Hi, we want a small remote-controlled quadcopter with propeller guards in the web shop, as a first flying toy for children from eight up. Plan on 100,000 a year. Everything goes out by parcel, and what hurts us online is the toy that arrives damaged or comes back after its first crash. So it ships fully assembled, in a carton measuring 370 x 370 x 80 mm inside, and it must still fly after the packed carton has been dropped from 1 m. When a propeller, a guard or a motor goes, a parent should be able to change it at home with a small screwdriver and no soldering. We'll post the spare.

Keep it under 140 g ready to fly. I want six minutes of ordinary flying per charge, indoors and outside on calm days up to 35 °C. The child has to be able to tell front from back in the air. If something catches a propeller, all the motors must stop by themselves within half a second. It also has to pass EN 71-1.

The handset and the charger are separate projects, so leave them out. The handset talks on 2.4 GHz. The charger is for single 3.7 V lithium cells and has the keyed two-pin BT2.0 connector with 2 mm pitch. The battery comes out of the toy for charging, and a child must be able to swap it without tools.

## Design

## What the brief comes down to

- **Weight.** My budget is 105 g, but I estimate that the moulded pieces could bring it to 120 g. I size for 120 g: 1.18 N in all, 0.29 N a rotor in hover. Steering needs at least 1.5 times the weight in full lift.
- **Parcel drop.** A craft 61 mm high leaves 9.5 mm of padding above and below. A 1 m fall stopped in that distance averages 1000 / 9.5 = 105 times gravity. The 13.5 g cell then pushes with 14 N.
- **Crashes.** Beginners will hit things, so the pieces that break must be small and come off alone.

## Lift inside a 370 mm carton

1. **Four 150 mm propellers, with axes 159 mm apart.** Neighbouring tips pass at 9 mm. The width is 159 + 2 x 85 = 329 mm, which leaves 20 mm of padding a side. Each extra millimetre of diameter adds two of width, so 170 mm propellers would fill the carton.

2. **Geared motors.** Direct drive saves the gears but needs small, fast propellers. The ideal power for a given lift goes as 1 / diameter, so 55 mm propellers would take 2.7 times as much. A 7 x 20 mm coreless motor gives 0.74 mN m/A x 1.6 A = 1.2 mN m. Through 11 and 69 teeth at 88 %, that is 6.5 mN m at 4,250 rpm. I expect 0.5 N a propeller there, or 2 / 1.18 = 1.7 times the weight. At 125 °C the winding has 1.47 ohm, and 3.7 V gives only about 3,780 rpm: 2 x (3780/4250)² = 1.58 N, or 1.3 times. That misses the 1.5, so the motors must run cooler or be stronger. Hover takes 3,250 rpm and 6.5 x (3250/4250)² = 3.8 mN m.

3. **One 3.7 V, 500 mAh cell.** Hover takes about 10 W: 1.85 Wh / 10 W = 11 minutes. Flat out, at 6.5 A, it lasts 4.6 minutes.

## Keeping 0.3 mm teeth in mesh

4. **One holder carries motor and rotor shaft.** Bearings moulded into the two shells would save a piece, but the mesh would then depend on how the shells meet. With the centres 0.1 mm too far apart, the contact ratio drops from 1.5 to 1.2. The holder is PA6-GF30, because it grips a warm motor.

5. **Motor shaft down, gears at the bottom of the pod.** With the gears on top, a 21 mm wheel would need a cover right under the propeller. Below, it leaves room for a slim bearing tube with two bronze bushes 25 mm apart. Lift goes from the shaft's head through the wheel and the lower bush to the holder, whose shoulders bear on the upper shell. The tooth force is 6.5 / 10.35 = 0.63 N.

6. **Air through each pod.** Of 2.5 W put into a motor in hover, about 1.5 W comes out as work, so 1 W stays as heat. Vents in arm and cowl let air in, and eight 3 x 7 mm slots in the pod's floor let it out.

## Guards and propellers that are cheap to lose

7. **Outer arcs.** Full rings of this size would need 170 mm between rotors. They would still fit the carton, at 340 mm, but the rims alone add about 6 g, with inboard spokes on top. I took a 116° rim on three spokes, which pass the blade tips by 5.7 mm, but the openings that this leaves expose a child's fingers and face to the blades. Full rings must replace it, with the rotors 170 mm apart.

8. **Separate guards.** Moulded in one with the shell, a snapped spoke would cost the whole upper shell. Each guard has two pegs and one screw. That screw also clamps the pod's outer end, 43.5 mm beyond the nearest shell screws.

9. **Polypropylene propellers**, which bend in a strike. A flat on the shaft drives each one, and a cross screw holds it.

## Body, battery and wiring

10. **Two ABS shells, 0.9 mm thick,** meet 16 mm above the floor and are held by twelve screws from below. The craft stands on its pods, so it needs no legs.

11. **A hinged battery door.** A loose lid gets lost and a screwed one needs a tool. Two side latches, 19.5 mm long and 2.2 mm thick, give way at about 3.5 N each when pushed inward. A cradle above the cell presses it on the door through foam and carries the board.

12. **The board sits on silicone grommets,** which keep motor vibration from the gyro. Each screw stops on its post, so neither screw nor post touches the board.

13. **Motors, lights, switch and battery plug in.** Motors use 2 mm pitch plugs and lights 1.25 mm two-way plugs. The power switch has a three-way plug, so it can't be swapped with a light. Forks in the lower shell hold the wires below the seam. The battery socket hangs on a pigtail, so that it is mated outside the body.

14. **Red lights under the front arms, green under the rear.** From above the arms hide them, so the front guards are red and the rear ones white.

15. **Current sensing on each motor.** The board holds a jammed motor to 2 A and cuts all four after 0.3 s. That limit alone would miss a jam below about 2 A x 1.04 ohm / 3.7 V = 56 % throttle, or 79 % when the winding is at 125 °C and has 1.47 ohm. So the board divides each motor's mean voltage by its current. A jammed motor shows only its winding, 1.47 ohm at most; a turning one shows 3.7 V / 1.6 A = 2.3 ohm flat out and more at less throttle. Under 1.8 ohm counts as jammed. So does a motor that stays at 2 A, because a caught propeller that still turns can read more than 1.8 ohm.

## Making

At 100,000 a year, every plastic piece is injection moulded.

- **Shells, ABS:** parted at the seam; vents, bosses and notches all run with the mould's opening.
- **Cradle and door, ABS:** parted through their flat plates, with steps up to the door's pins and hooks.
- **Guards, ABS:** parted along the spokes' centre lines; one shape in two colours.
- **Propellers, PP, two hands:** two side cores for the cross hole.
- **Holder, PA6-GF30:** parted at its plate.
- **Wheel, acetal; pinion, PA6:** pin gates clear of teeth and thrust face.
- **Lenses, PC:** one shape in two colours.
- **Rotor shaft, stainless 304:** headed, knurled, cross-drilled and ground.
- **Board, FR4:** two layers.
- **Bought:** motors, bushes, cell, switch, lights, connectors, grommets, foam and 28 tapping screws.

## Assembly and service

1. Press the bushes into the holder, the pinion on the motor and the motor into the holder. Press the wheel on the shaft and slide it up through the bushes.
2. Glue lenses and lights into the lower shell.
3. Screw the board to the cradle on the bench.
4. Lay in the door, screw the cradle over its pins and drop in the switch.
5. Stand the drives in their pods, press the wires into the forks and plug them in.
6. Close the upper shell with twelve screws.
7. Fit guards, the red pair in front, then propellers.
8. Plug in the cell, lay it in through the open door and tuck the connectors in behind it, over the door's lip.

A propeller takes one screw. So does a guard: with the blades turned aside, it lifts off its pegs and slides outward. A full ring will take two, because the propeller must come off first. A motor takes twenty: four propeller, four guard and twelve shell screws.

## Check against the brief

- **Carton, 370 x 370 x 80 mm:** met, at 329 x 329 x 61 mm (340 x 340 with full rings).
- **Under 140 g:** met on the 105 g budget and on my 120 g estimate; weigh the first samples. Open with full rings: they make it 126 g plus longer arms, inboard spokes, stiffening and any bars, while steering allows only 2 / 1.5 = 1.33 N, or 136 g, and with hot windings 1.58 / 1.5 = 1.05 N, or 107 g.
- **Six minutes:** met in hover on paper, missed at constant full throttle. Mixed flying is to be tested.
- **35 °C:** missed on paper, as the hot windings leave a lift of only 1.3 times the weight. I estimate 125 °C in the winding after one battery, against a limit of 130 °C. This is the thinnest margin in the design. At 126 g it becomes 35 + 90 x (126/120)² = 134 °C, and at 136 g 151 °C, so full rings also call for better motor cooling.
- **1 m parcel drop:** missed on paper if the padding bears on the rims: 105 x 1.18 = 124 N, on guards that bend at 1 to 1.6 N. The packing, not drawn yet, must hold the craft by its shells. Work out whether the latch hooks carry the cell's 14 N, then test.
- **First crash:** open. Work out what a fall from flying height does to arms and rotor shafts, then try it.
- **Jam cut-off within 0.5 s:** set to 0.3 s, but that only cuts the current. The free propellers coast on, and nothing shows that they stand still 0.2 s later. Work out their run-down; if it is longer, the board must brake the motors. On paper the 1.8 ohm threshold finds a jam at any throttle, as a hot winding has 1.47 ohm. To be tested from the lowest throttle to full, with cold and hot motors, with propellers that are caught but still turn, and in quick starts, which mustn't trip it.
- **Front from back:** from below the lights' colours tell, but not to the one boy in twelve who confuses red and green, so the rear lenses must become blue. From above, where the arms hide the lights and the body looks much the same all round, only the red front guards tell. Their 1.9 mm rims fill one arc minute, about the least that an eye makes out, at 1.9 / 0.00029 = 6,550 mm, or 6.5 m. Beyond that the colour may fade, so test it at flying distance, indoors and outside.
- **Charger and tool-free swap:** met, with a BT2.0 plug and finger latches.
- **2.4 GHz handset:** radio fitted; the link is to be tested.
- **Home repair:** met without soldering, though twenty screws for a motor is a lot. Motor and pinion are press fits, so the spare must be posted as a finished drive, in its holder.
- **EN 71-1:** missed with these guards, to be tested with full rings. The rims end in 3.1 mm balls, but 118 mm stays open between neighbouring rims, and the blades are open from above and, even with full rings, from the side under the rim. A finger reaches them both ways, so test what a strike does: if the blades could injure a child, the guards need bars there, and those on top must come off to free the propeller.

**Other weak spots**

- The guards are soft. I estimate that 1 to 1.6 N on the rim bends a spoke into the blades. By √(force x gap / mass), that is a bump at only 0.2 to 0.3 m/s. Beyond that the blade strikes, and the cut-off has to protect the motors. The rings must be stiff enough to stay clear in an indoor bump; work out what that weighs.
- Both hands of propeller fit every shaft, the motors of both senses share one plug, and guards of both colours fit every pod. So each spare goes out in a bag with a picture of the craft, on which the corners that it fits are marked.

The model below still lacks blue rear lenses, stiff full rings on longer arms, with any bars, and the motors and cooling that their weight calls for. Work out the rings first, within 136 g for the whole craft, then the motors and the air through the pods that keep the windings under 130 °C and the hot lift at 1.5 times the weight. All of this must be in the model before release.

design.py (build123d, millimetres) builds the pieces and their assembly, and ends with product, the parts list, where each made piece names the folder of its shop programs. Its other words: bodies: what moves as one, the first standing still; joins: how the copies of a body hold; joints: a tree, each at 0 in the pose drawn; after: joints that move first; holds_by: the pair that keeps a setting, or hand, or load; lifted: off the floor for this move; stops: copies that meet at the end of a range; couples: gears, screws, belts and cables; cables: drawn only; order: each copy with the way it comes from, and how far; show: about six seconds of the product at work; limbs: a latch, tab or flap that bends as part of its piece; yearly: how many are made in a year; spec: the ratings, loads, sizes and flows of such a product; drives: what moves each axis; balances: it walks, flies, swims or balances. Part 1 of 2:

FILE: design.py
"""Toy quadcopter with propeller guards: two moulded shells, four geared coreless drives, one flight board, one cell."""
import functools
import math

from build123d import *

# The tail points to -y. On an arm, x runs outward; in a pod, x runs outward from the rotor's axis. Heights are from the floor.
ARM = 112.5  # centre to rotor axis
ARM_ANGLES = (45, 135, 225, 315)
CORNERS = ("front right", "front left", "rear left", "rear right")
PROP_ANGLES = (47, 51, -43, 33)

# Skin
SEAM, SKIN, WALL, DRAFT = 16, 0.9, 1, 0.6
WAIST, ARM_HALF, ARM_END = 37, 6, 104  # centre to the seam between two arms; half width that an arm tends to; its end inside the pod
ARM_RISE, DOME_RISE, DOME_SPREAD = 11, 12, 44
ARM_DROP, BELLY_DROP, BELLY_SPREAD = 8, 4, 55  # belly
FULLNESS = 0.9  # 1 would be an elliptic section, without draft at the seam
POD_R, POD_TOP, POD_ROUND, POD_LEAN = 16, 21.2, 4, 0.5
TOWER_TOP, TOWER_HOLE, TOWER_RING_D, TOWER_RING_H = 32, 5.75, 9, 0.5
# Cowl over motor and bearing tube: height, inner end, outer end, half width, and how flat the skin lies there
COWL = [(SEAM, -27.2, 8.2, 12.5, 0), (21, -26, 7.8, 11.8, 0.1), (25, -23.8, 7.1, 10.5, 0.3), (28.5, -20.4, 6.2, 8.5, 0.55), (31, -15.8, 5.3, 6.4, 0.85), (TOWER_TOP, -11.5, 4.8, 5.2, 1)]
CUP_LEAN, CUP_ROUND = 0.7, 2.5
CHIN = [COWL[0], (12, -25.6, 6, 10.9, 0.15), (7.5, -24.2, 3, 9.5, 0.15), (3.5, -23, 0, 8.3, 0.4), (1.5, -20.6, -1, 6.4, 1)]  # the same under the arm
LUG_X, LUG_D, LUG_Z = 18, 5.2, 10  # takes the guard's screw

# Vents
VENT_W, VENT_SLANT = 1.2, 22
WAIST_VENTS = [(3.8, 32, 4), (11.2, 33.6, 3.4), (18.6, 36.6, 2.6)]  # along the waist, from the centre, length
ARM_VENT_X, ARM_VENT_PITCH, ARM_VENT_Y, ARM_VENT_LENGTHS = 79, 3.1, 5.8, (3.8, 4.2, 4.4, 4.2, 3.4, 2)
COWL_VENT_X, COWL_VENT_Y, COWL_VENT_L = (-10.1, -7.5), 9.3, 2.4
BELLY_VENT_X, BELLY_VENT_IN, BELLY_VENT_L = (49.5, 52.3, 55.1), 5.3, 3.6
FLOOR_VENTS, FLOOR_VENT_R, FLOOR_VENT_L, FLOOR_VENT_W = 8, 8.5, 7, 3  # grille in each pod's floor

# Screws and their bosses
SCREW_D, SCREW_L, GUARD_SCREW_L = 1.7, 6, 12
PILOT, PILOT_L, CLEAR, BOSS_D = 1.35, 6.5, 1.9, 3.4
WELL_D, WELL_BORE, WELL_FLOOR, WELL_SOCKET = 5.4, 3.6, 1.2, 1
ROOT_X, ROOT_JOINT, NECK_X, NECK_Y, NECK_JOINT = 46, 23.6, 87, 4.6, 17.6  # at a joint's height, boss and well meet
SHELL_SCREWS = [(ROOT_X, 0, ROOT_JOINT), (NECK_X, NECK_Y, NECK_JOINT), (NECK_X, -NECK_Y, NECK_JOINT)]
RIB, FLOOR_RIB_TOP = 0.9, 10.5
TAB_X, TAB_IN, TAB_W, TAB_RISE = (ROOT_X, 72), 1.7, 1.4, 1.5  # tabs that lead the upper shell on

# Lights
LENS_X, LENS_L, LENS_W, LENS_Z, LENS_SEAT, LENS_FLANGE, LENS_WALL = 68, 18, 7, 6.5, 10.7, 1, 1
LENS_TOP = LENS_SEAT + LENS_WALL
LED_D, LED_SEAT, LED_FLAT, LED_PITCH, LED_BACK, LED_LEAD_TOP = 3, 3.1, 1.55, 2.5, LENS_TOP + 1, LENS_TOP + 5

# Forks in the lower shell; each wedges a pair of leads below the seam
FORK_W, FORK_TOP, FORK_FLOOR, FORK_MOUTH, FORK_THROAT, FORK_LEAD_Z = 4.1, 15.7, 12.4, 1.8, 1.5, 13.6
ROOT_FORK_Y, SIDE_FORK_Y = 4.6, 6.4
FORKS = [(NECK_X, 0), (TAB_X[1], SIDE_FORK_Y), (ROOT_X, ROOT_FORK_Y), (ROOT_X, -ROOT_FORK_Y)]

# Drive
MODULE, PINION_TEETH, GEAR_TEETH, SHIFT, BACKLASH, PRESSURE_ANGLE = 0.3, 11, 69, 0.35, 0.08, 20  # contact ratio 1.5, and 1.2 with the centres 0.1 too far apart
MOTOR_X = -MODULE * (PINION_TEETH + GEAR_TEETH) / 2
MOTOR_D, MOTOR_L, MOTOR_SHAFT, MOTOR_STUB, MOTOR_Z = 7, 20, 1, 5, 6.5  # 720 coreless motor, shaft down
PRESS, MOTOR_PRESS, GEAR_PRESS = 0.04, 0.09, 0.05  # interference of bushes and plugs, of the motor's can, and in the gears
SEAT, CRUSH_RIB = 2.8, 0.6  # length of a seat without draft; width of the ribs that carry it on
PINION_Z, PINION_W, PINION_WAY = 2, 3, 4.6
GEAR_Z, GEAR_W, GEAR_WEB, GEAR_RIM_R, GEAR_HUB_D, GEAR_HUB_TOP = 2.2, 2.2, 0.9, 9, 4.4, 5.1
GEAR_HOLES, GEAR_HOLE_R, GEAR_HOLE_D, GEAR_GATES, GEAR_GATE_R, GEAR_GATE_D = 6, 5.7, 4.6, 3, 7.4, 1
SHAFT_D, SHAFT_TOP, SHAFT_POINT, KNURL_D, KNURL_TOP = 1.96, 44, 0.2, 2.1, 4.9
SHAFT_FOOT, SHAFT_FOOT_D, SHAFT_HEAD_D, SHAFT_HEAD_CONE = SKIN + 0.2, 1.2, 3.2, 0.4  # at rest, or without its propeller, the shaft stands on the pod's floor
FLAT_Y, FLAT_L = 0.7, 4.5  # the flat that drives the propeller and turns its cross hole to the shaft's
BUSH_BORE, BUSH_D, BUSH_L, BUSH_PROUD = 2, 4, 2.5, 0.2
HOLDER_Z, HOLDER_TOP, TUBE_D, TUBE_BORE, SLEEVE_D, SLEEVE_TOP, SLEEVE_SLIT = MOTOR_Z - WALL, 32.5, 6.1, 3.6, 9, 14.5, 1
PEG_Y, PEG_D, PEG_L, EAR_W, FIN_R, FIN_T, FIN_KNEE = 12.8, 1.8, 2.5, 3.2, 3.5, 0.8, 12

# Propeller
PROP_R, HUB_D, HUB_Z, HUB_NECK, HUB_TOP, HUB_DIMPLE = 75, 5.5, 33.2, 49, 52.5, 3.2
HUB_BORE, HUB_CORE, HUB_PIP = 2, 1.2, 1.1  # the pip in the dimple is the gate
BLADE_Z, BLADE_DROOP, ROOT_SLOPE, TIP_SLOPE, ROOT_TWIST, CAMBER = 50, 1.3, 0.33, 0.3, 5, 0.009
BLADE_T, BLADE_EDGE, BLADE_STATIONS = 1, 0.55, range(0, 81, 5)
BLADE_ROOT, BLADE_NECK, BLADE_HEEL, BLADE_SHOULDER, TIP_BACK, TIP_FRONT, TIP_ROUND = 4.6, (6, -5.8), (17, -15.2), (15, 7), -6.5, 7.2, 6
CROSS_Z, CROSS_SEAT, CROSS_D, CROSS_L, CROSS_HOLE, CROSS_PILOT = SHAFT_TOP - 1.5, 2.4, 1, 5, 1.1, 0.8  # cross screw, near the shaft's end, where it is hardly bent

# Guard; its spokes pass the blade tips by 5.7 mm
RIM_R, RIM_Z, RIM_W, RIM_H, RIM_ANGLE, RIM_KNOB = 84, 59.5, 1.9, 2.6, 58, 3.1
SPOKE_W, SPOKE_H, SPOKE_Z, SPOKE_ANGLES, SPOKE_RUN = 2.2, 3.6, 23.15, (-51, 0, 51), 47.6  # oval, and round at the rim
SPOKE_BENDS = [(55, 20), (24, 67)]  # radius, angle
SPOKE_TAPER, SPOKE_STATIONS = 0.5, [k / 20 for k in range(21)]  # shares of its length: where the taper begins, and its sections
COLLAR_R, COLLAR_W, COLLAR_H, COLLAR_ANGLE = 8.9, 2.6, 3.9, 60
PAD_TOP, GUARD_SCREW_Z, HEAD_ROOM = 25.2, 23, 3.4
GUARD_PEG_R, GUARD_PEG_D, GUARD_PEG_L = 10.2, 1.5, 2

# Battery bay
CELL_W, CELL_L, CELL_T, CELL_TAPE, CELL_TAIL = 25, 42, 8, 7, -32  # 752540 pouch cell
BAY_HALF, BAY_FRONT, BAY_WALL_TOP, BAY_WALL_END = 17.7, 17.5, 8.5, -9
DOOR_HALF, DOOR_Z, DOOR_T, DOOR_TAIL, DOOR_CORNER, DOOR_LIP, DOOR_SWING = 17.5, 3.6, 1, -40, -42.5, 1.1, 100
DOOR_TOP = DOOR_Z + DOOR_T
HINGE_Y, HINGE_Z, PIN_D, PIN_END, PIN_PLAY = 13.3, 6.8, 2.8, 20, 0.15
DOOR_FRONT = HINGE_Y + 1.6
TRAY_TOP, TRAY_T, TRAY_BACK, BRACE_TOP = 9.5, 1.2, -31.5, 7.4  # the walls that stiffen the door and guide the cell
BUFFER_Z, BUFFER_W, BUFFER_L = 2, 2, 5  # the open door stops on two of these
LATCH_ROOT, LATCH_TIP, LATCH_T, LATCH_GAP, LATCH_BLOCK, LATCH_SWING = -4.5, -24, 2.2, 1.3, 2.5, 3.5  # each lets go at about 3.5 N
HOOK_Z, HOOK_L, HOOK_OUT, HOOK_PLAY, GRIP_H = 6.3, 3, 0.9, 0.1, 1.6
STOP_X, STOP_T, STOP_FOOT, STOP_RAMP = 9.5, 1.2, 5.2, 2  # the cradle's two corners behind the cell
STOP_Y = CELL_TAIL - 0.3
ROOF_Z, ROOF_T, ROOF_HALF, ROOF_FRONT, ROOF_BACK, CRADLE_HALF, CRADLE_BACK = 13.3, 1.1, 20.2, 18.6, -19, 12.8, STOP_Y - STOP_T
ROOF_TOP, CRADLE_FRONT, CRADLE_FOOT = ROOF_Z + ROOF_T, CELL_TAIL + CELL_L + 0.5, TRAY_TOP + 0.1
WINDOW_Y, WINDOW_L, FOAM = (-1, -17.5), 12.5, (20, 3.5, 1)  # the pad on the crossbar is squeezed by 30 % and presses the cell on the door
CRADLE_SCREWS, CRADLE_EAR = [(x, y) for x in (-23, 23) for y in (6, -13)], 5
INLET_X, INLET_Y, INLET_W, INLET_L, INLET_H, INLET_PITCH, CELL_PLUG_L = -1.5, -36.25, 4, 7, 5.3, 2, 6  # BT2.0 socket on the board's pigtail, tucked behind the cell with the cell's plug
INLET_Z = DOOR_TOP + INLET_W / 2
SWITCH_L, SWITCH_W, SWITCH_H, SWITCH_Y, SWITCH_TRAVEL, LEVER = 8.6, 4.4, 4.5, -30, 2, (2, 1.5, 4)
SWITCH_Z = ROOF_TOP + SWITCH_W / 2

# Flight board
BOARD, BOARD_T, BOARD_ROUND, BOARD_PITCH, POST_D, POST_TOP = 39, 1, 3, 32, 4.6, 18.9
GROMMET_BORE, GROMMET_WAIST, GROMMET_D, GROMMET_LIP, GROMMET_SQUEEZE = 3, 4, 5.2, 1.2, 0.2  # each lip is squeezed until the screw stops on the post's spigot
BOARD_SCREW_D, BOARD_PILOT, BOARD_WASHER_D, BOARD_WASHER_T = 1.4, 1.1, 4.6, 0.4
BOARD_Z = POST_TOP + GROMMET_LIP - GROMMET_SQUEEZE
BOARD_TOP = BOARD_Z + BOARD_T
SPIGOT_TOP = BOARD_TOP + GROMMET_LIP - GROMMET_SQUEEZE
BOARD_HOLES = [(x * BOARD_PITCH / 2, y * BOARD_PITCH / 2) for x in (-1, 1) for y in (-1, 1)]
QUADRANTS = [(1, 1), (-1, 1), (-1, -1), (1, -1)]
# Sockets: pin pitch, ways, board hole, length, width, height, middle beside the pins, and how far the plug stands out
MOTOR_SOCKET = (2, 2, 0.75, 5.9, 4.5, 6, -0.55, 2)  # JST PH, two ways
SIGNAL_SOCKET = (1.25, 2, 0.5, 4.25, 3.2, 4.2, 0.45, 1.2)  # Molex PicoBlade, two ways
SWITCH_SOCKET = (1.25, 3, 0.5, 5.5, 3.2, 4.2, 0.45, 1.2)  # Molex PicoBlade, three ways with the middle one unused, so that switch and lights can't be swapped
MOTOR_SOCKETS = [(9.6 * x, 16 * y, 0 if y > 0 else 180) for x, y in QUADRANTS]
LIGHT_SOCKETS = [(3 * x, 16 * y, 0 if y > 0 else 180) for x, y in QUADRANTS]
SWITCH_SOCKET_AT = (-16.2, -9, 90)
SUPPLY_PADS, SUPPLY_HOLE = [(9.8, 0.2), (9.7, -3.4)], 1.15  # minus, plus
AERIAL_PAD, AERIAL_HOLE, AERIAL_L = (-17.2, -4.4), 0.6, 31  # a quarter wave at 2.4 GHz

# Leads
LEAD_D, LEAD_BEND, LEAD_SPREAD = 0.8, 2.8, 1.3
SUPPLY_D, SUPPLY_BEND, PIGTAIL_X, PIGTAIL_Z = 1.3, 4, -16.4, 11.1
MOTOR_COLOURS = (("black", "white"), ("blue", "red"))

ABOVE, BELOW = (0, 0, 1), (0, 0, -1)
UP = (Align.CENTER, Align.CENTER, Align.MIN)
DOWN = (Align.CENTER, Align.CENTER, Align.MAX)
LEAN = math.tan(math.radians(DRAFT))


def arms(x=0, y=0, z=0):
    """The same place on all four arms."""
    return [Rot(0, 0, angle) * Pos(x, y, z) for angle in ARM_ANGLES]


def polar(radius, angle):
    return radius * math.cos(math.radians(angle)), radius * math.sin(math.radians(angle))


def post(d, root, tip):
    """A round boss or core pin with draft, d across at its tip."""
    return Solid.make_cone(d / 2, d / 2 + LEAN * abs(tip - root), abs(tip - root), Plane((0, 0, tip), z_dir=(0, 0, root - tip)))


def pilot(mouth, floor, d=PILOT):
    """The cored hole for a tapping screw, with draft and a lead-in."""
    way = math.copysign(1, floor - mouth)
    return post(d - LEAN * abs(floor - mouth), mouth, floor).fuse(Solid.make_cone(0.7 * d, d / 2 - 0.1, 0.5, Plane((0, 0, mouth), z_dir=(0, 0, way))))


def rib(length, width, root, tip):
    """A rib with draft, length by width at its tip."""
    grow = 2 * LEAN * abs(tip - root)
    return Solid.make_loft([Wire.make_rect(length + more, width + more, Plane.XY.offset(z)) for z, more in ((tip, 0), (root, grow))], ruled=True)


def ribbed_seat(d, mouth, floor, seat=SEAT / 2):
    """A deep bore that grips: straight at its floor, with draft beyond that, where four straight ribs keep its size. It has a lead-in."""
    depth, plane = abs(mouth - floor), Plane((0, 0, floor), z_dir=(0, 0, mouth - floor))
    with BuildPart() as bore:
        with Locations(plane.offset(seat)):
            Cone(d / 2 + 0.05, d / 2 + 0.05 + LEAN * (depth - seat), depth - seat, align=UP)
        with PolarLocations(0, 2, 45, 180):
            Box(2 * d, CRUSH_RIB, 2 * max(mouth, floor), align=UP, mode=Mode.SUBTRACT)
        with Locations(plane):
            Cylinder(d / 2, depth, align=UP)
        with Locations(plane.offset(depth)):
            Cone(d / 2 - 0.1, d / 2 + 0.35, 0.5, align=DOWN)
    return bore.part


def rim_y(x):
    """Half the width of the body at the seam, x along an arm."""
    return math.sqrt((WAIST**4 / 4 + ARM_HALF**2 * (x * x - WAIST**2)) / (x * x - ARM_HALF**2))


def skin_height(x, y, side):
    """How far the skin stands above (side 1) or below (side -1) the seam."""
    r = math.hypot(x, y)
    out = (x * y) ** 2 / (WAIST**4 / 4 + ARM_HALF**2 * (r * r - WAIST**2))  # 0 on the spines, 1 at the seam
    if side > 0:
        crown = ARM_RISE + DOME_RISE * math.exp(-((r / DOME_SPREAD) ** 2))
    else:
        crown, out = ARM_DROP + BELLY_DROP * math.exp(-((r / BELLY_SPREAD) ** 4)), (out + out**2) / 2
    edge = math.sqrt(1 - FULLNESS)
    return crown * (math.sqrt(1 - FULLNESS * out) - edge) / (1 - edge)


def skin_point(u, v, side, inset):
    """A point on one flank of an arm, inset under the skin: u from the centre to the pod, v from the spine to the seam."""
    rim_x = WAIST / math.sqrt(2) * (1 - u) + ARM_END * u
    across = 0.6 * math.sin(v * math.pi / 2) + 0.4 * v
    x, y = ARM_END * u + (rim_x - ARM_END * u) * across, rim_y(rim_x) * across
    z, step = skin_height(x, y, side), 0.001
    slope_x = (skin_height(x + step, y, side) - skin_height(x - step, y, side)) / (2 * step) if u < 1 else 0
    slope_y = (skin_height(x, y + step, side) - skin_height(x, y - step, side)) / (2 * step)
    inward = Vector(slope_x, slope_y, -1).normalized()
    if v == 1:
        inward = Vector(inward.X, inward.Y, 0) / (1 - inward.Z**2)
    return Vector(x + inset * inward.X, y + inset * inward.Y, SEAM + side * (z + inset * inward.Z))


def star(side, inset):
    """The X-shaped body on one side of the seam: eight like flanks, closed at the seam and at the arms' ends."""
    flank = Face.make_surface_from_array_of_points([[skin_point(i / 20, j / 12, side, inset) for j in range(13)] for i in range(21)], tol=0.01, min_deg=3)
    pair = [flank, flank.mirror(Plane.XZ)]
    arch = [face.edges().sort_by(Axis.X)[-1] for face in pair]
    sill = Edge.make_line(*(edge.vertices().sort_by(Axis.Z)[0 if side > 0 else -1] for edge in arch))
    faces = [face.rotate(Axis.Z, angle) for angle in ARM_ANGLES for face in (*pair, Face(Wire([*arch, sill])))]
    rim = [edge for edge in Shell(faces).edges() if abs(edge.center().Z - SEAM) < 0.001]
    return Solid(Shell([*faces, Face(Wire(rim))])).fix()


def pod(side, inset):
    """One half of a pod: a round cap or cup, with the cowl or chin that covers the motor."""
    depth, lean, edge, sections = (POD_TOP - SEAM, POD_LEAN, POD_ROUND, COWL) if side > 0 else (SEAM, CUP_LEAN, CUP_ROUND, CHIN)
    end = SEAM + side * (depth - inset)
    with BuildPart() as half:
        with BuildSketch(Plane.XZ) as profile:
            Polygon((0, SEAM), (POD_R - inset, SEAM), (POD_R - lean - inset, end), (0, end), align=None)
            fillet(profile.vertices().sort_by(Axis.X)[-2], edge - inset)
        revolve(axis=Axis.Z)
        for z, inner, outer, width, flat in sections:
            with BuildSketch(Plane.XY.offset(z - side * inset * flat)):
                with Locations(((inner + outer) / 2, 0)):
                    Ellipse((outer - inner) / 2 - inset, width - inset * (1 - flat / 4))
        loft()
    return half.part


@functools.cache
def skin(side, inset=0.0):
    """Body and pods on one side of the seam, as one solid."""
    middle, ends = star(side, inset), [place * pod(side, inset) for place in arms(ARM)]
    with BuildPart() as half:
        add(middle)
        add(ends)
    return half.part


def hollow(side, fittings):
    """A half shell with its bosses and ribs, which end in the wall. Those of the lower half stand past the seam."""
    outer, inner = skin(side), skin(side, SKIN)
    with BuildPart() as room:
        add(inner)
        add(fittings, mode=Mode.SUBTRACT)
    with BuildPart() as shell:
        add(outer)
        add(room.part, mode=Mode.SUBTRACT)
        if side < 0:
            add(split(fittings, bisect_by=Plane.XY.offset(SEAM), keep=Keep.TOP, mode=Mode.PRIVATE))
    return shell.part


def shell_screws():
    """Where the head of each shell screw bears."""
    return [place for x, y, joint in SHELL_SCREWS for place in arms(x, y, joint - WELL_FLOOR)]


def make_upper_shell():
    top = SEAM + ARM_RISE + DOME_RISE
    with BuildPart() as fittings:
        for x, y, joint in SHELL_SCREWS:
            with Locations(*arms(x, y)):
                add(post(BOSS_D, top, joint))
        with Locations(*arms(ARM + MOTOR_X + MOTOR_D / 2 - RIB)):  # keeps the motor in its seat, by its rim
            add(rib(RIB, MOTOR_D - 2, top, MOTOR_Z + MOTOR_L + 0.25))
        with Locations((0, SWITCH_Y - SWITCH_H / 2 - 1)):  # holds the switch down
            add(rib(RIB, SWITCH_H + 1, top, ROOF_TOP + SWITCH_W))
    half = hollow(1, fittings.part)
    with BuildPart() as shell:
        add(half)
        with Locations(*arms(ARM + LUG_X)):
            add(post(LUG_D, SEAM, POD_TOP))
            add(post(CLEAR, POD_TOP, SEAM), mode=Mode.SUBTRACT)
        for x, y, joint in SHELL_SCREWS:  # each boss is cored to the skin
            with Locations(*arms(x, y)):
                add(pilot(joint, joint + PILOT_L), mode=Mode.SUBTRACT)
        with Locations(*arms(ARM, 0, TOWER_TOP)):  # ring round the hub
            Cone(TOWER_RING_D / 2, TOWER_RING_D / 2 - TOWER_RING_H, TOWER_RING_H, align=UP)
        with Locations(*arms(ARM, 0, TOWER_TOP - SKIN)):  # seat of the bearing tube
            Cylinder(TOWER_HOLE / 2, SKIN + TOWER_RING_H, align=UP, mode=Mode.SUBTRACT)
            Cone(TOWER_HOLE / 2 + 0.2, TOWER_HOLE / 2, 0.3, align=UP, mode=Mode.SUBTRACT)
        with BuildSketch(Plane.XY.offset(SEAM + 1)):
            for side in (-1, 1):
                for along, out, length in WAIST_VENTS:
                    with PolarLocations(0, 4), Locations((side * along, out)):
                        SlotOverall(length, VENT_W, rotation=90)
                for k, length in enumerate(ARM_VENT_LENGTHS):
                    with Locations(*arms(ARM_VENT_X - k * ARM_VENT_PITCH, side * ARM_VENT_Y)):
                        SlotOverall(length, VENT_W, rotation=90 + side * VENT_SLANT)
                for x in COWL_VENT_X:
                    with Locations(*arms(ARM + x, side * COWL_VENT_Y)):
                        SlotOverall(COWL_VENT_L, VENT_W, rotation=90)
                x, y = polar(GUARD_PEG_R, side * SPOKE_ANGLES[-1])
                with Locations(*arms(ARM + x, y)):  # for the guard's pegs
                    Circle(GUARD_PEG_D / 2 + 0.08)
        extrude(amount=top - SEAM, mode=Mode.SUBTRACT)
        with Locations((0, -WAIST, SWITCH_Z + LEVER[1] / 2 + 0.4)):  # slot for the switch's lever
            Box(LEVER[0] + SWITCH_TRAVEL + 1, 4, 4, align=DOWN, mode=Mode.SUBTRACT)
    return shell.part


def fork_slot():
    """The tapered slot of a fork, with a lead-in."""
    with BuildPart() as slot:
        with BuildSketch(Plane.YZ):
            side = [(FORK_THROAT / 2, FORK_FLOOR), (FORK_MOUTH / 2, FORK_TOP - 0.5), (FORK_MOUTH / 2 + 0.3, FORK_TOP + 0.1)]
            Polygon(*side, *[(-y, z) for y, z in reversed(side)], align=None)
        extrude(amount=RIB, both=True)
    return slot.part


def make_lower_shell():
    with BuildPart() as fittings:
        for x, y, joint in SHELL_SCREWS:
            with Locations(*arms(x, y)):
                add(post(WELL_D, 0, joint + WELL_SOCKET))
        for x, y in FORKS:
            with Locations(*arms(x, y)):
                add(rib(RIB, FORK_W, 0, FORK_TOP))
        with Locations(*arms(ROOT_X)):
            add(rib(RIB, 2 * rim_y(ROOT_X), 0, FLOOR_RIB_TOP))
        for side in (-1, 1):
            with Locations(*arms(NECK_X, side * (NECK_Y + WELL_D / 2))):  # ties the well to the wall
                add(rib(RIB, 4, 0, SEAM - 0.3))
            for x in TAB_X:
                with Locations(*arms(x, side * (rim_y(x) - TAB_IN - TAB_W / 2))):
                    add(rib(RIB, TAB_W, 0, SEAM + TAB_RISE))
                with Locations(*arms(x, side * (rim_y(x) - TAB_IN / 2))):
                    add(rib(RIB, TAB_IN + 1, 0, SEAM - 0.3))
            with Locations(*arms(ARM, side * (PEG_Y + 1))):  # the motor holder stands on these
                add(rib(PEG_D + 2 * RIB, PEG_D + 2 * RIB + 2, 0, HOLDER_Z))
            with Locations((side * (BAY_HALF + PIN_END + WALL) / 2, HINGE_Y)):  # door bearing
                add(rib(PIN_END + WALL - BAY_HALF + 0.6, PIN_D + 2 * (PIN_PLAY + WALL), 0, BAY_WALL_TOP))
            with Locations((side * BAY_HALF, LATCH_TIP + HOOK_L / 2)):  # ledge for the latch
                add(rib(4 * HOOK_OUT, HOOK_L + 3, 0, HOOK_Z - HOOK_PLAY))
        with Locations((0, (BAY_FRONT + WALL + BAY_WALL_END) / 2)):
            add(rib(2 * (BAY_HALF + WALL), BAY_FRONT + WALL - BAY_WALL_END, 0, BAY_WALL_TOP))
        with Locations(*CRADLE_SCREWS):
            add(post(BOSS_D, 0, ROOF_Z))
        with BuildSketch(Plane.XY.offset(LENS_SEAT)):
            with Locations(*arms(LENS_X)):
                SlotOverall(LENS_L + 2 * LENS_FLANGE, LENS_W + 2 * LENS_FLANGE)
        extrude(amount=-LENS_SEAT)
    half, slot = hollow(-1, fittings.part), fork_slot()
    with BuildPart() as shell:
        add(half)
        with Locations(*arms(ARM + LUG_X)):
            add(post(LUG_D, SEAM, LUG_Z))
            add(pilot(SEAM, LUG_Z), mode=Mode.SUBTRACT)
        for x in (-DOOR_HALF, DOOR_HALF - BUFFER_W):
            with BuildSketch(Plane.YZ.offset(x)):
                Polygon((BAY_FRONT - 0.5, BUFFER_Z), (BAY_FRONT + 1.5, BUFFER_Z), (BAY_FRONT + BUFFER_L + 0.5, DOOR_TOP), (BAY_FRONT - 0.5, DOOR_TOP), align=None)
            extrude(amount=BUFFER_W)
        for x, y, joint in SHELL_SCREWS:
            with Locations(*arms(x, y)):
                add(post(WELL_BORE, 0, joint - WELL_FLOOR), mode=Mode.SUBTRACT)
                Cylinder(CLEAR / 2, joint, align=UP, mode=Mode.SUBTRACT)
            with Locations(*arms(x, y, joint)):  # socket for the upper shell's boss
                Cone(BOSS_D / 2 + 0.05, BOSS_D / 2 + 0.2, WELL_SOCKET, align=UP, mode=Mode.SUBTRACT)
        with Locations(*[place for x, y in FORKS for place in arms(x, y)]):
            add(slot, mode=Mode.SUBTRACT)
        with BuildSketch(Plane.XY.offset(LENS_SEAT)):  # way in for the lens's flange
            with Locations(*arms(LENS_X)):
                SlotOverall(LENS_L + 2 * LENS_FLANGE + 0.2, LENS_W + 2 * LENS_FLANGE + 0.2)
        extrude(amount=SEAM - LENS_SEAT, mode=Mode.SUBTRACT)
        with Locations(*arms(ARM, PEG_Y, HOLDER_Z), *arms(ARM, -PEG_Y, HOLDER_Z)):
            Cylinder(PEG_D / 2 + 0.05, HOLDER_Z - WALL - 0.3, align=DOWN, mode=Mode.SUBTRACT)
            Cone(PEG_D / 2 + 0.05, PEG_D / 2 + 0.3, 0.3, align=DOWN, mode=Mode.SUBTRACT)
        with Locations(*CRADLE_SCREWS):
            add(pilot(ROOF_Z, ROOF_Z - PILOT_L), mode=Mode.SUBTRACT)
        with BuildSketch():
            with Locations(*arms(LENS_X)):
                SlotOverall(LENS_L + 0.2, LENS_W + 0.2)
            for side in (-1, 1):
                for x in BELLY_VENT_X:
                    with Locations(*arms(x, side * (rim_y(x) - BELLY_VENT_IN))):
                        SlotOverall(BELLY_VENT_L, VENT_W, rotation=90 + side * VENT_SLANT)
            with Locations(*arms(ARM)), PolarLocations(FLOOR_VENT_R, FLOOR_VENTS, 180 / FLOOR_VENTS):  # way out for the motor's cooling air; the floor stays shut under shaft and mesh
                SlotOverall(FLOOR_VENT_L, FLOOR_VENT_W)
            with Locations((0, BAY_FRONT)):  # battery bay, open to the tail
                Rectangle(2 * BAY_HALF, BAY_FRONT - DOOR_CORNER + 3, align=(Align.CENTER, Align.MAX))
        extrude(amount=SEAM, mode=Mode.SUBTRACT)
        with BuildSketch(Plane.YZ):  # notches for the door's pins
            with Locations((HINGE_Y, BAY_WALL_TOP)):
                SlotCenterToCenter(2 * (BAY_WALL_TOP - HINGE_Z), PIN_D + 2 * PIN_PLAY, rotation=90)
        extrude(amount=PIN_END + 0.3, both=True, mode=Mode.SUBTRACT)
    return shell.part


def make_cradle():
    outer, (front_ear, back_ear) = CRADLE_HALF + WALL + 0.2, (y for _, y in CRADLE_SCREWS[2:])
    with BuildPart() as cradle:
        with BuildSketch(Plane.XY.offset(ROOF_Z)):
            with Locations((0, (ROOF_FRONT + ROOF_BACK) / 2)):
                RectangleRounded(2 * ROOF_HALF, ROOF_FRONT - ROOF_BACK, 1)
            with Locations((0, (ROOF_BACK + CRADLE_BACK - 0.1) / 2)):
                Rectangle(2 * outer, ROOF_BACK - CRADLE_BACK + 0.1)
            with Locations((0, SWITCH_Y - SWITCH_H / 2)):
                Rectangle(SWITCH_L + 2 * WALL + 0.3, SWITCH_H + 2 * WALL + 0.2)
            for x, y in CRADLE_SCREWS[2:]:
                with Locations((0, y)):
                    SlotCenterToCenter(2 * x, CRADLE_EAR)
            with Locations(*[(0, y) for y in WINDOW_Y]):  # two windows with a crossbar between
                RectangleRounded(2 * CRADLE_HALF - 3, WINDOW_L, 2, mode=Mode.SUBTRACT)
            with Locations((0, (CRADLE_FRONT + WALL + ROOF_FRONT) / 2)):
                RectangleRounded(2 * CRADLE_HALF - 3, 4, 1.5, mode=Mode.SUBTRACT)
            with Locations((0, (front_ear + back_ear) / 2)), GridLocations(2 * (outer + ROOF_HALF), 0, 2, 1):  # open notches; the pigtail is laid into the left one
                RectangleRounded(2 * ROOF_HALF, front_ear - back_ear - CRADLE_EAR, 1, mode=Mode.SUBTRACT)
            with Locations(*CRADLE_SCREWS):
                Circle(CLEAR / 2, mode=Mode.SUBTRACT)
        extrude(amount=ROOF_T)
        for side in (-1, 1):
            with Locations((side * (CRADLE_HALF + 0.55), (CRADLE_FRONT + WALL + STOP_Y) / 2)):  # wall beside the cell, on which the door shuts
                add(rib(WALL, CRADLE_FRONT + WALL - STOP_Y, ROOF_Z, CRADLE_FOOT))
            with Locations((side * (BAY_HALF + PIN_END + 0.2) / 2, HINGE_Y)):  # shuts the door's notch
                add(rib(PIN_END - BAY_HALF - 0.2, PIN_D - 0.1, ROOF_Z, HINGE_Z + PIN_D / 2 + PIN_PLAY))
            with Locations((side * (STOP_X + CRADLE_HALF + WALL) / 2, STOP_Y - STOP_T / 2)):  # corner behind the cell, as deep as the cell is thick
                add(rib(CRADLE_HALF + WALL - STOP_X, STOP_T, ROOF_Z, STOP_FOOT))
        with BuildSketch(Plane.YZ):  # lead-in of the corners
            Polygon((STOP_Y - STOP_T + 0.5, STOP_FOOT), (STOP_Y + 0.1, STOP_FOOT), (STOP_Y + 0.1, STOP_FOOT + STOP_RAMP), align=None)
        extrude(amount=outer + 1, both=True, mode=Mode.SUBTRACT)
        with Locations((0, CRADLE_FRONT + STOP_T / 2)):  # wall ahead of the cell
            add(rib(2 * (CRADLE_HALF + WALL) + 0.1, STOP_T, ROOF_Z, CRADLE_FOOT))
        with Locations((0, SWITCH_Y - SWITCH_H / 2, ROOF_TOP)):  # pocket of the switch
            Box(SWITCH_L + 2 * WALL + 0.3, SWITCH_H + 2 * WALL + 0.2, 1.2, align=UP)
            Box(SWITCH_L + 0.2, SWITCH_H + 0.2, 1.2, align=UP, mode=Mode.SUBTRACT)
        with Locations(*BOARD_HOLES):  # posts, each with a spigot for its grommet
            add(post(POST_D, ROOF_TOP, POST_TOP))
            add(post(GROMMET_BORE - 0.1, POST_TOP, SPIGOT_TOP))
            add(pilot(SPIGOT_TOP, ROOF_TOP, BOARD_PILOT), mode=Mode.SUBTRACT)
        chamfer([face.outer_wire().edge() for face in cradle.faces().group_by(Axis.Z)[-1]], 0.2)
    return cradle.part


def make_door():
    front, inner = DOOR_FRONT, DOOR_HALF - LATCH_T
    with BuildPart() as half:
        with BuildSketch(Plane.XY.offset(DOOR_Z)) as plan:
            with BuildLine():
                Polyline((0, DOOR_TAIL), (0, front), (DOOR_HALF, front), (DOOR_HALF, DOOR_CORNER))
                TangentArc((0, DOOR_TAIL), (DOOR_HALF, DOOR_CORNER), tangent=(1, 0))
            make_face()
        extrude(amount=DOOR_T + DOOR_LIP)
        with BuildSketch(Plane.XY.offset(DOOR_TOP)):  # leaves a lip along the tail
            with Locations((0, WALL)):
                add(plan.sketch_local)
        extrude(amount=DOOR_LIP, mode=Mode.SUBTRACT)
        with BuildSketch():  # frees the latch
            with Locations((inner - LATCH_GAP / 2, (LATCH_ROOT + LATCH_TIP - 1.2) / 2)):
                Rectangle(LATCH_GAP - 0.1, LATCH_ROOT - LATCH_TIP + 1.2)
            with Locations((DOOR_HALF, LATCH_TIP - 0.6)):
                Rectangle(2 * LATCH_T + LATCH_GAP, 1.2)
        extrude(amount=DOOR_TOP, mode=Mode.SUBTRACT)
        with Locations((DOOR_HALF - LATCH_T / 2, (LATCH_ROOT + LATCH_TIP) / 2)):  # latch arm
            add(rib(LATCH_T - 0.1, LATCH_ROOT - LATCH_TIP - 0.1, DOOR_TOP, TRAY_TOP))
        with Locations(((DOOR_HALF + CRADLE_HALF) / 2, LATCH_ROOT + (LATCH_BLOCK - 0.2) / 2)):  # its root, tied to the tray's wall
            add(rib(DOOR_HALF - CRADLE_HALF - 0.1, LATCH_BLOCK, DOOR_TOP, TRAY_TOP))
        with Locations((CRADLE_HALF + TRAY_T / 2, (HINGE_Y + TRAY_BACK) / 2)):
            add(rib(TRAY_T - 0.1, HINGE_Y - TRAY_BACK, DOOR_TOP, TRAY_TOP))
        with Locations((DOOR_HALF - WALL / 2 - 0.1, (HINGE_Y + LATCH_ROOT) / 2 + 0.5)):  # brace from the ear to the latch
            add(rib(WALL, HINGE_Y - LATCH_ROOT - 1, DOOR_TOP, BRACE_TOP))
        with BuildSketch(Plane.XZ.offset(-LATCH_TIP)):  # finger grip and hook with its lead-in
            Polygon((inner + 0.05, DOOR_Z), (inner + 0.6, DOOR_Z - GRIP_H), (DOOR_HALF - 0.1, DOOR_Z - GRIP_H), (DOOR_HALF, DOOR_Z), (DOOR_HALF, HOOK_Z), (DOOR_HALF + HOOK_OUT, HOOK_Z),
                    (DOOR_HALF + HOOK_OUT, HOOK_Z + 0.3), (DOOR_HALF - 0.1, TRAY_TOP), (inner + 0.6, TRAY_TOP), align=None)
        extrude(amount=-HOOK_L)
        with BuildSketch(Plane.YZ.offset(DOOR_HALF)):  # hinge ear, which reaches to the tray's wall
            with Locations((HINGE_Y, HINGE_Z)):
                Circle(front - HINGE_Y)
                Rectangle(2 * (front - HINGE_Y), HINGE_Z - DOOR_TOP, align=(Align.CENTER, Align.MAX))
        extrude(amount=CRADLE_HALF + 0.2 - DOOR_HALF)
        with BuildSketch(Plane.YZ.offset(DOOR_HALF)):
            with Locations((HINGE_Y, HINGE_Z)):
                Circle(PIN_D / 2)
        extrude(amount=PIN_END - DOOR_HALF)
        chamfer(half.faces().sort_by(Axis.X)[-1].edges(), 0.3)
    with BuildPart() as door:
        add(half.part)
        mirror(about=Plane.YZ)
        with Locations((0, HINGE_Y)):  # rib between the hinge ears
            add(rib(2 * (DOOR_HALF - WALL), WALL, DOOR_TOP, BRACE_TOP))
    return door.part


def blade_z(x, y):
    """Height of the blade's camber surface: x along the blade, y toward its leading edge."""
    out = x / PROP_R
    return BLADE_Z - BLADE_DROOP * out + (ROOT_SLOPE + (TIP_SLOPE - ROOT_SLOPE) * out) * math.tanh(x / ROOT_TWIST) * y - CAMBER * y * y


def hub_bore():
    """The D-shaped seat of the 2 mm shaft. Its floor stops on the shaft's end, with the cross holes in line."""
    seat, flat, start = ribbed_seat(HUB_BORE, HUB_Z, SHAFT_TOP), FLAT_Y + (HUB_BORE - SHAFT_D) / 2, SHAFT_TOP - FLAT_L + 0.5
    with BuildPart() as bore:
        add(seat)
        with BuildSketch(Plane.YZ):
            Polygon((flat, SHAFT_TOP), (flat, start + 1), (HUB_BORE / 2 + 0.2, start), (HUB_BORE, start), (HUB_BORE, SHAFT_TOP), align=None)
        extrude(amount=HUB_BORE, both=True, mode=Mode.SUBTRACT)
    return bore.part


def propeller(hand):
    """hand 1 turns anticlockwise seen from above, -1 clockwise."""
    with BuildPart() as blade:
        for x in BLADE_STATIONS:
            back, front = BLADE_HEEL[1] - 2.4 + 0.12 * x, TIP_FRONT + 0.8
            chord = ((back, BLADE_EDGE), ((back + front) / 2, BLADE_T), (front, BLADE_EDGE))
            with BuildSketch(Plane.YZ.offset(x)):
                with BuildLine():
                    upper, lower = (Spline(*[(y, blade_z(x, y) + side * t / 2) for y, t in chord]) for side in (1, -1))
                    Line(upper @ 0, lower @ 0)
                    Line(upper @ 1, lower @ 1)
                make_face()
        loft()
        with BuildSketch() as plan:
            Polygon((0, -BLADE_ROOT), BLADE_NECK, BLADE_HEEL, (PROP_R, TIP_BACK), (PROP_R, TIP_FRONT), BLADE_SHOULDER, (0, BLADE_ROOT), align=None)
            fillet(plan.vertices().sort_by(Axis.X)[-2:], TIP_ROUND)
            for corner, radius in ((BLADE_SHOULDER, 40), (BLADE_NECK, 5), (BLADE_HEEL, 2)):
                fillet(plan.vertices().sort_by_distance(corner)[0], radius)
        extrude(amount=2 * HUB_TOP, mode=Mode.INTERSECT)
    bore = hub_bore()
    with BuildPart() as prop:
        with BuildSketch(Plane.XZ) as hub:
            Polygon((0, HUB_Z), (HUB_D / 2 - LEAN * (HUB_NECK - HUB_Z), HUB_Z), (HUB_D / 2, HUB_NECK), (HUB_D / 2, BLADE_Z + 0.8), (HUB_D / 2 - 0.1, HUB_TOP), (HUB_DIMPLE / 2, HUB_TOP),
                    (HUB_DIMPLE / 2 - 0.3, HUB_TOP - 0.4), (HUB_PIP / 2 + 0.1, HUB_TOP - 0.4), (HUB_PIP / 2, HUB_TOP), (0, HUB_TOP), align=None)
            fillet(hub.vertices().sort_by_distance((HUB_D / 2, HUB_TOP))[0], 0.9)
        revolve(axis=Axis.Z)
        with PolarLocations(0, 2):
            add(blade.part if hand > 0 else mirror(blade.part, Plane.XZ, mode=Mode.PRIVATE))
        add(bore, mode=Mode.SUBTRACT)
        add(post(HUB_CORE - 0.1, SHAFT_TOP, HUB_TOP - 2.5), mode=Mode.SUBTRACT)
        with Locations(Location((0, 0, CROSS_Z), (90, 0, 0))):  # the cross screw pins the shaft and bites in both walls
            with Locations((0, 0, CROSS_SEAT)):
                Cylinder(CROSS_D + 0.1, 1, align=UP, mode=Mode.SUBTRACT)
            Cylinder(CROSS_PILOT / 2, 2 * HUB_D, mode=Mode.SUBTRACT)
    return prop.part


def make_propeller_ccw():
    return propeller(1)


def make_propeller_cw():
    return propeller(-1)


def spoke_path(start, end_z):
    """Centre line of a spoke, radius against height: level, two bends, then steeply up."""
    with BuildLine() as path:
        run = Line((start, SPOKE_Z), (SPOKE_RUN, SPOKE_Z))
        for radius, angle in SPOKE_BENDS:
            run = JernArc(run @ 1, run % 1, radius, angle)
        Line(run @ 1, run @ 1 + (run % 1) * ((end_z - (run @ 1).Y) / (run % 1).Y))
    return Wire(path.edges())


def make_guard():
    path = Plane.XZ * spoke_path(COLLAR_R + 1, RIM_Z + 0.8)
    with BuildPart() as spoke:
        for along in SPOKE_STATIONS:
            taper = max(along - SPOKE_TAPER, 0) / (1 - SPOKE_TAPER)
            with BuildSketch(Plane(path @ along, x_dir=(0, 1, 0), z_dir=path % along)):
                Ellipse(SPOKE_W / 2, (SPOKE_H + (SPOKE_W + 0.1 - SPOKE_H) * taper**2) / 2)
        loft()
        fillet(spoke.faces().sort_by(Axis.Z)[-1].edges(), 0.6)
    with BuildPart() as guard:
        with BuildSketch(Plane.XZ.rotated((0, 0, -RIM_ANGLE))):
            with Locations((RIM_R, RIM_Z)):
                Ellipse(RIM_H / 2, RIM_W / 2, rotation=90)
        revolve(axis=Axis.Z, revolution_arc=2 * RIM_ANGLE)
        with Locations(*[(*polar(RIM_R + 0.3, side * RIM_ANGLE), RIM_Z) for side in (-1, 1)]):
            Sphere(RIM_KNOB / 2)
        with Locations(*[Rot(0, 0, angle) for angle in SPOKE_ANGLES]):
            add(spoke.part)
        with BuildSketch(Plane.XZ.rotated((0, 0, -COLLAR_ANGLE))) as collar:
            with Locations((COLLAR_R + COLLAR_W / 2, POD_TOP + COLLAR_H / 2)):
                Rectangle(COLLAR_W, COLLAR_H)
            fillet(collar.vertices().group_by(Axis.Y)[-1], 0.5)
        revolve(axis=Axis.Z, revolution_arc=2 * COLLAR_ANGLE)
        with Locations((LUG_X, 0, POD_TOP)):
            Cylinder(LUG_D / 2, PAD_TOP - POD_TOP, align=UP)
        with Locations((LUG_X, 0, PAD_TOP)):
            CounterBoreHole(CLEAR / 2, HEAD_ROOM / 2, PAD_TOP - GUARD_SCREW_Z)
        with Locations(*[(*polar(GUARD_PEG_R, angle), POD_TOP) for angle in SPOKE_ANGLES[::2]]):
            Cylinder(GUARD_PEG_D / 2, GUARD_PEG_L, align=DOWN)
        chamfer(guard.edges().group_by(Axis.Z)[0], 0.3)
    return guard.part


def make_holder():
    shoulder, seat, middle = TOWER_TOP - SKIN, BUSH_L - BUSH_PROUD, (HOLDER_Z + HOLDER_TOP) / 2
    motor_seat = ribbed_seat(MOTOR_D - MOTOR_PRESS, SLEEVE_TOP, MOTOR_Z, SEAT)
    with BuildPart() as fins:
        add(rib(FIN_T, 2 * PEG_Y, MOTOR_Z, shoulder))
        with BuildSketch(Plane.YZ):
            edge = [(PEG_Y - 0.5, MOTOR_Z), (PEG_Y - 0.6, MOTOR_Z + 0.8), (FIN_R + 0.3, FIN_KNEE), (FIN_R, shoulder)]
            Polygon(*edge, *[(-y, z) for y, z in reversed(edge)], align=None)
        extrude(amount=WALL, both=True, mode=Mode.INTERSECT)
    with BuildPart() as holder:
        with BuildSketch(Plane.XY.offset(HOLDER_Z)):
            SlotCenterToCenter(2 * PEG_Y, EAR_W, rotation=90)
            with Locations((MOTOR_X / 2, 0)):
                SlotCenterToCenter(-MOTOR_X, TUBE_D + 0.4)
            with Locations((MOTOR_X, 0)):
                Circle(SLEEVE_D / 2 + 0.1)
        extrude(amount=WALL)
        add(post(TUBE_D - 2 * LEAN * (HOLDER_TOP - MOTOR_Z), MOTOR_Z, HOLDER_TOP))
        add(fins.part)
        with Locations((MOTOR_X / 2 + 0.7, 0)):
            add(rib(-MOTOR_X / 2, FIN_T, MOTOR_Z, SLEEVE_TOP - 1))
        with Locations((MOTOR_X, 0)):
            add(post(SLEEVE_D - 0.2, MOTOR_Z, SLEEVE_TOP))
        with Locations((0, PEG_Y, HOLDER_Z), (0, -PEG_Y, HOLDER_Z)):
            Cylinder(PEG_D / 2, PEG_L, align=DOWN)
        chamfer(holder.edges().group_by(Axis.Z)[0], 0.3)
        with Locations((MOTOR_X + MOTOR_PRESS / 2, 0)):  # seat of the 7 mm motor can; its wall toward the rotor sets the mesh, and the pinion passes its floor
            add(motor_seat, mode=Mode.SUBTRACT)
            Cylinder(PINION_WAY / 2, MOTOR_Z, align=UP, mode=Mode.SUBTRACT)
        with Locations((MOTOR_X - MOTOR_D / 2, 0)):  # slit through sleeve and floor, so that the seat springs open round the can
            add(rib(SLEEVE_D / 2, SLEEVE_SLIT, SLEEVE_TOP, HOLDER_Z), mode=Mode.SUBTRACT)
        with BuildSketch(Plane.XZ):  # seats of the two 4 mm bushes
            grip = (BUSH_D - PRESS) / 2
            low = [(0, HOLDER_Z), (grip + 0.2, HOLDER_Z), (grip, HOLDER_Z + 0.3), (grip, HOLDER_Z + seat), (TUBE_BORE / 2, HOLDER_Z + seat)]
            Polygon(*low, (TUBE_BORE / 2 - LEAN * (middle - HOLDER_Z), middle), *[(r, 2 * middle - z) for r, z in reversed(low)], align=None)
        revolve(axis=Axis.Z, mode=Mode.SUBTRACT)
    return holder.part


def gear_outline(teeth, shift, thinning):
    """An involute spur wheel, one tooth along +x."""
    alpha, pitch = math.radians(PRESSURE_ANGLE), MODULE * teeth / 2
    base, tip, root = pitch * math.cos(alpha), pitch + MODULE * (1 + shift), pitch - MODULE * (1.25 - shift)
    thick, start = MODULE * (math.pi / 2 + 2 * shift * math.tan(alpha)) - thinning, max(base, root)

    def half(r):
        roll = math.acos(base / r)
        return math.degrees(thick / (2 * pitch) + math.tan(alpha) - alpha - math.tan(roll) + roll)

    with BuildSketch() as wheel:
        with BuildLine():
            for k in range(teeth):
                at, step = 360 * k / teeth, 360 / teeth
                for side in (-1, 1):
                    ThreePointArc(*[polar(r, at + side * half(r)) for r in (start, (start + tip) / 2, tip)])
                    if root < base:
                        Line(polar(root, at + side * half(base)), polar(base, at + side * half(base)))
                Line(polar(tip, at - half(tip)), polar(tip, at + half(tip)))
                Line(polar(root, at + half(start)), polar(root, at + step - half(start)))
        make_face()
    return wheel.sketch


def make_main_gear():
    outline, dish = gear_outline(GEAR_TEETH, -SHIFT, BACKLASH), (GEAR_W - GEAR_WEB) / 2
    with BuildPart() as gear:
        with BuildSketch(Plane.XY.offset(GEAR_Z)):
            add(outline)
        extrude(amount=GEAR_W)
        with Locations((0, 0, GEAR_Z), (0, 0, GEAR_Z + GEAR_W - dish)):
            Cylinder(GEAR_RIM_R, dish, align=UP, mode=Mode.SUBTRACT)
        with Locations((0, 0, GEAR_Z)):
            with PolarLocations(GEAR_GATE_R, GEAR_GATES, 180 / GEAR_HOLES):  # pips of the pin gates, under the web
                Cylinder(GEAR_GATE_D / 2, dish, align=UP)
            Cylinder(GEAR_HUB_D / 2, GEAR_HUB_TOP - GEAR_Z, align=UP)
            Cylinder((KNURL_D - GEAR_PRESS) / 2, GEAR_HUB_TOP, align=UP, mode=Mode.SUBTRACT)
            Cone(KNURL_D / 2 + 0.15, KNURL_D / 2 - 0.15, 0.3, align=UP, mode=Mode.SUBTRACT)
        with PolarLocations(GEAR_HOLE_R, GEAR_HOLES):
            Hole(GEAR_HOLE_D / 2)
    return gear.part


def make_pinion():
    outline = gear_outline(PINION_TEETH, SHIFT, 0)
    with BuildPart() as pinion:
        with BuildSketch(Plane.XY.offset(PINION_Z)):
            add(outline)
            Circle(MOTOR_SHAFT / 2, mode=Mode.SUBTRACT)
        extrude(amount=PINION_W)
        chamfer(pinion.faces().sort_by(Axis.Z)[-1].inner_wires()[0].edges(), 0.15)
    return pinion.part


def make_rotor_shaft():
    with BuildPart() as shaft:
        with BuildSketch(Plane.XZ):
            Polygon((0, SHAFT_FOOT), (SHAFT_FOOT_D / 2, SHAFT_FOOT), (SHAFT_HEAD_D / 2, SHAFT_FOOT + SHAFT_HEAD_CONE), (SHAFT_HEAD_D / 2, GEAR_Z), (KNURL_D / 2, GEAR_Z), (KNURL_D / 2, KNURL_TOP),
                    (SHAFT_D / 2, KNURL_TOP), (SHAFT_D / 2, SHAFT_TOP - SHAFT_POINT), (SHAFT_D / 2 - SHAFT_POINT, SHAFT_TOP), (0, SHAFT_TOP), align=None)
        revolve(axis=Axis.Z)
        with Locations((0, FLAT_Y, SHAFT_TOP)):
            Box(SHAFT_D, SHAFT_D, FLAT_L, align=(Align.CENTER, Align.MIN, Align.MAX), mode=Mode.SUBTRACT)
        with Locations(Location((0, 0, CROSS_Z), (90, 0, 0))):
            Hole(CROSS_HOLE / 2)
    return shaft.part

def make_lens():
    floor = LENS_Z + LENS_WALL
    with BuildPart() as room:
        with BuildSketch(Plane.XY.offset(LENS_TOP)):
            SlotOverall(LENS_L - 2 * LENS_WALL, LENS_W - 2 * LENS_WALL)
        extrude(amount=floor - LENS_TOP, taper=1)
        fillet(room.edges().group_by(Axis.Z)[0], 0.5)
        add(rib(LED_D + 2 * LENS_WALL, LENS_W, LENS_Z, LENS_TOP), mode=Mode.SUBTRACT)  # bridge that carries the LED
    with BuildPart() as lens:
        with BuildSketch(Plane.XY.offset(LENS_SEAT)):
            SlotOverall(LENS_L, LENS_W)
        extrude(amount=LENS_Z - LENS_SEAT, taper=1)
        fillet(lens.edges().group_by(Axis.Z)[0], 1.5)
        with BuildSketch(Plane.XY.offset(LENS_SEAT)):
            SlotOverall(LENS_L + 2 * LENS_FLANGE, LENS_W + 2 * LENS_FLANGE)
        extrude(amount=LENS_WALL)
        add(room.part, mode=Mode.SUBTRACT)
        with Locations((0, 0, LENS_TOP)):  # seat of the 3 mm LED
            Hole(LED_SEAT / 2, SEAT)
            Cone(LED_SEAT / 2 - 0.1, LED_SEAT / 2 + 0.15, 0.25, align=DOWN, mode=Mode.SUBTRACT)
        with Locations((0, 0, floor)):
            Cone(LED_SEAT / 2 - 0.25, LED_SEAT / 2, LENS_TOP - SEAT - floor, align=UP, mode=Mode.SUBTRACT)
        with Locations((0, -LED_FLAT - 0.05 - LENS_WALL / 2, LENS_TOP)):  # key against the flat of the LED's flange
            Box(LED_D, LENS_WALL, LED_BACK - LENS_TOP, align=UP)
    return lens.part


def on_board(x, y, angle, z=BOARD_TOP):
    return Pos(x, y, z) * Rot(0, 0, angle)


def make_flight_board():
    with BuildPart() as board:
        with BuildSketch():
            RectangleRounded(BOARD, BOARD, BOARD_ROUND)
            for d, places in ((GROMMET_WAIST, BOARD_HOLES), (SUPPLY_HOLE, SUPPLY_PADS), (AERIAL_HOLE, [AERIAL_PAD])):
                with Locations(*places):
                    Circle(d / 2, mode=Mode.SUBTRACT)
            for (pitch, ways, hole, *_), places in ((MOTOR_SOCKET, MOTOR_SOCKETS), (SIGNAL_SOCKET, LIGHT_SOCKETS), (SWITCH_SOCKET, [SWITCH_SOCKET_AT])):
                with Locations(*[on_board(*place, 0) for place in places]), GridLocations(pitch, 0, ways, 1):
                    Circle(hole / 2, mode=Mode.SUBTRACT)
        extrude(amount=BOARD_T)
    return board.part


def make_socket(pitch, ways, hole, length, width, height, middle, proud):
    with BuildPart() as socket:
        with Locations((0, middle, 0)):
            Box(length, width, height, align=UP)
            with Locations((0, 0, 1.2)):
                Box(length - 1, width - 1, height, align=UP, mode=Mode.SUBTRACT)
            with Locations((0, width / 2, height / 2)):  # key slot
                Box(1.2, 1.2, height, align=UP, mode=Mode.SUBTRACT)
        with GridLocations(pitch, 0, ways, 1):
            Cylinder(hole / 2 - 0.05, BOARD_T + 1.5, align=DOWN)
    return socket.part


def make_plug(pitch, ways, hole, length, width, height, middle, proud):
    with BuildPart() as plug:
        with Locations((0, middle, 1.2)):
            Box(length - 1 + PRESS, width - 1 + PRESS, height - 1.2, align=UP)
        with Locations((0, middle + width / 2 - 0.5, height)):  # key
            Box(1, 1, height / 2 - 0.2, align=DOWN)
        with Locations((0, middle, height)):
            Box(length, width, proud, align=UP)
    return plug.part


def make_battery_socket():
    with BuildPart() as socket:
        Box(INLET_W, INLET_L, INLET_H)
        with Locations((0, -1, 0)):
            Box(INLET_W - 1.8, INLET_L - 2, INLET_H - 1.4, mode=Mode.SUBTRACT)
    return socket.part


def make_battery_plug():
    with BuildPart() as plug:
        with Locations((0, -1, 0)):
            Box(INLET_W - 1.8 + PRESS, INLET_L - 2, INLET_H - 1.4 + PRESS)
        with Locations((0, -(INLET_L + CELL_PLUG_L) / 2, 0)):
            Box(INLET_W - 1.2, CELL_PLUG_L, INLET_H - 0.6)
    return plug.part


def make_cell():
    with BuildPart() as cell:
        with Locations((0, (CELL_L + CELL_TAPE) / 2, 0)):
            Box(CELL_W, CELL_L - CELL_TAPE, CELL_T, align=UP)
        fillet(cell.edges().filter_by(Axis.Y), 2)
        chamfer(cell.faces().sort_by(Axis.Y)[-1].edges(), 0.4)
    return cell.part


def make_cell_tape():
    with BuildPart() as tape:
        with Locations((0, CELL_TAPE / 2, 0)):
            Box(CELL_W, CELL_TAPE, CELL_T, align=UP)
        fillet(tape.edges().filter_by(Axis.Y), 2)
        fillet(tape.faces().sort_by(Axis.Y)[0].edges(), 0.8)
    return tape.part


def make_foam_pad():
    with BuildPart() as pad:
        Box(*FOAM, align=DOWN)
    return pad.part


def make_switch_body():
    with BuildPart() as body:
        Box(SWITCH_L, SWITCH_W, SWITCH_H, align=UP)
        with Locations((0, 0, SWITCH_H)):
            Box(LEVER[0] + SWITCH_TRAVEL, LEVER[1] + 0.1, 1, align=DOWN, mode=Mode.SUBTRACT)
        with GridLocations(SWITCH_TRAVEL, 0, 3, 1):
            Box(0.6, 0.4, 3, align=DOWN)
    return body.part


def make_switch_lever():
    with BuildPart() as lever:
        with Locations((-SWITCH_TRAVEL / 2, 0, SWITCH_H - 0.95)):
            Box(LEVER[0], LEVER[1], LEVER[2] + 0.95, align=UP)
    return lever.part


def make_motor_can():
    with BuildPart() as can:
        Cylinder(MOTOR_D / 2, MOTOR_L, align=DOWN)
        fillet(can.edges().group_by(Axis.Z)[-1], 0.4)
        Cylinder(1.25, 0.5, align=UP)  # nose of the front bearing
        with Locations((0, 0, -MOTOR_L)):
            Cylinder(MOTOR_D / 2 - 0.5, 0.4, align=UP, mode=Mode.SUBTRACT)  # the brush cap lies inside the rim
        with Locations((0, 0, 0.5)):
            Hole(MOTOR_SHAFT / 2 + 0.03, MOTOR_L - 1.5)
    return can.part


def make_motor_shaft():
    with BuildPart() as shaft:
        with Locations((0, 0, MOTOR_STUB)):
            Cylinder(MOTOR_SHAFT / 2, MOTOR_STUB + MOTOR_L - 3, align=DOWN)
        with Locations((0, 0, MOTOR_STUB)):
            Cylinder((MOTOR_SHAFT + GEAR_PRESS) / 2, MOTOR_STUB - 1.4, align=DOWN)
        chamfer(shaft.edges().group_by(Axis.Z)[-1], 0.1)
    return shaft.part


def make_bush():
    with BuildPart() as bush:
        Cylinder(BUSH_D / 2, BUSH_L, align=UP)
        Hole(BUSH_BORE / 2)
        chamfer(bush.edges().filter_by(GeomType.CIRCLE), 0.1)
    return bush.part


def make_grommet():
    with BuildPart() as grommet:
        Cylinder(GROMMET_WAIST / 2, BOARD_T, align=UP)
        with Locations((0, 0, -GROMMET_LIP), (0, 0, BOARD_T)):
            Cylinder(GROMMET_D / 2, GROMMET_LIP, align=UP)
        ends = grommet.edges().filter_by(GeomType.CIRCLE).group_by(Axis.Z)
        fillet(ends[0] + ends[-1], 0.4)
        Hole(GROMMET_BORE / 2)
    return grommet.part


def make_led():
    with BuildPart() as led:
        Cylinder(LED_D / 2, 5.2, align=UP)
        fillet(led.edges().group_by(Axis.Z)[-1], 1.35)
        Cylinder(1.9, 1, align=UP)
        split(bisect_by=Plane.YZ.offset(LED_FLAT), keep=Keep.BOTTOM)  # the flat marks the cathode
        with GridLocations(LED_PITCH, 0, 2, 1):
            Box(0.5, 0.5, 4, align=DOWN)
    return led.part


def make_screw(d, length):
    """Pan-head tapping screw with a cross recess."""
    head, high = 0.95 * d, 0.8 * d
    with BuildPart() as screw:
        with BuildSketch(Plane.XZ):
            Polygon((0, -length), (0.1 * d, -length), (d / 2, 0.8 * d - length), (d / 2, 0), (head, 0), (head, 0.55 * high), (0.68 * head, high), (0, high), align=None)
        revolve(axis=Axis.Z)
        with Locations((0, 0, high)), PolarLocations(0, 2, 0, 180):
            Box(d, 0.25 * d, high / 2, align=DOWN, mode=Mode.SUBTRACT)
    return screw.part


def make_board_screw():
    """Tapping screw with a washer formed under its head."""
    screw = make_screw(BOARD_SCREW_D, SCREW_L)
    with BuildPart() as flanged:
        add(screw)
        Cylinder(BOARD_WASHER_D / 2, BOARD_WASHER_T, align=UP)
    return flanged.part


# Places
PODS = arms(ARM)
ROTORS = [Pos(place.position) * Rot(0, 0, angle) for place, angle in zip(PODS, PROP_ANGLES)]
FLIP = Rot(180, 0, 0)
MOTORS = [place * FLIP for place in arms(ARM + MOTOR_X, 0, MOTOR_Z)]
LENSES = arms(LENS_X)
SWITCH = Location((0, SWITCH_Y, SWITCH_Z), (90, 0, 0))
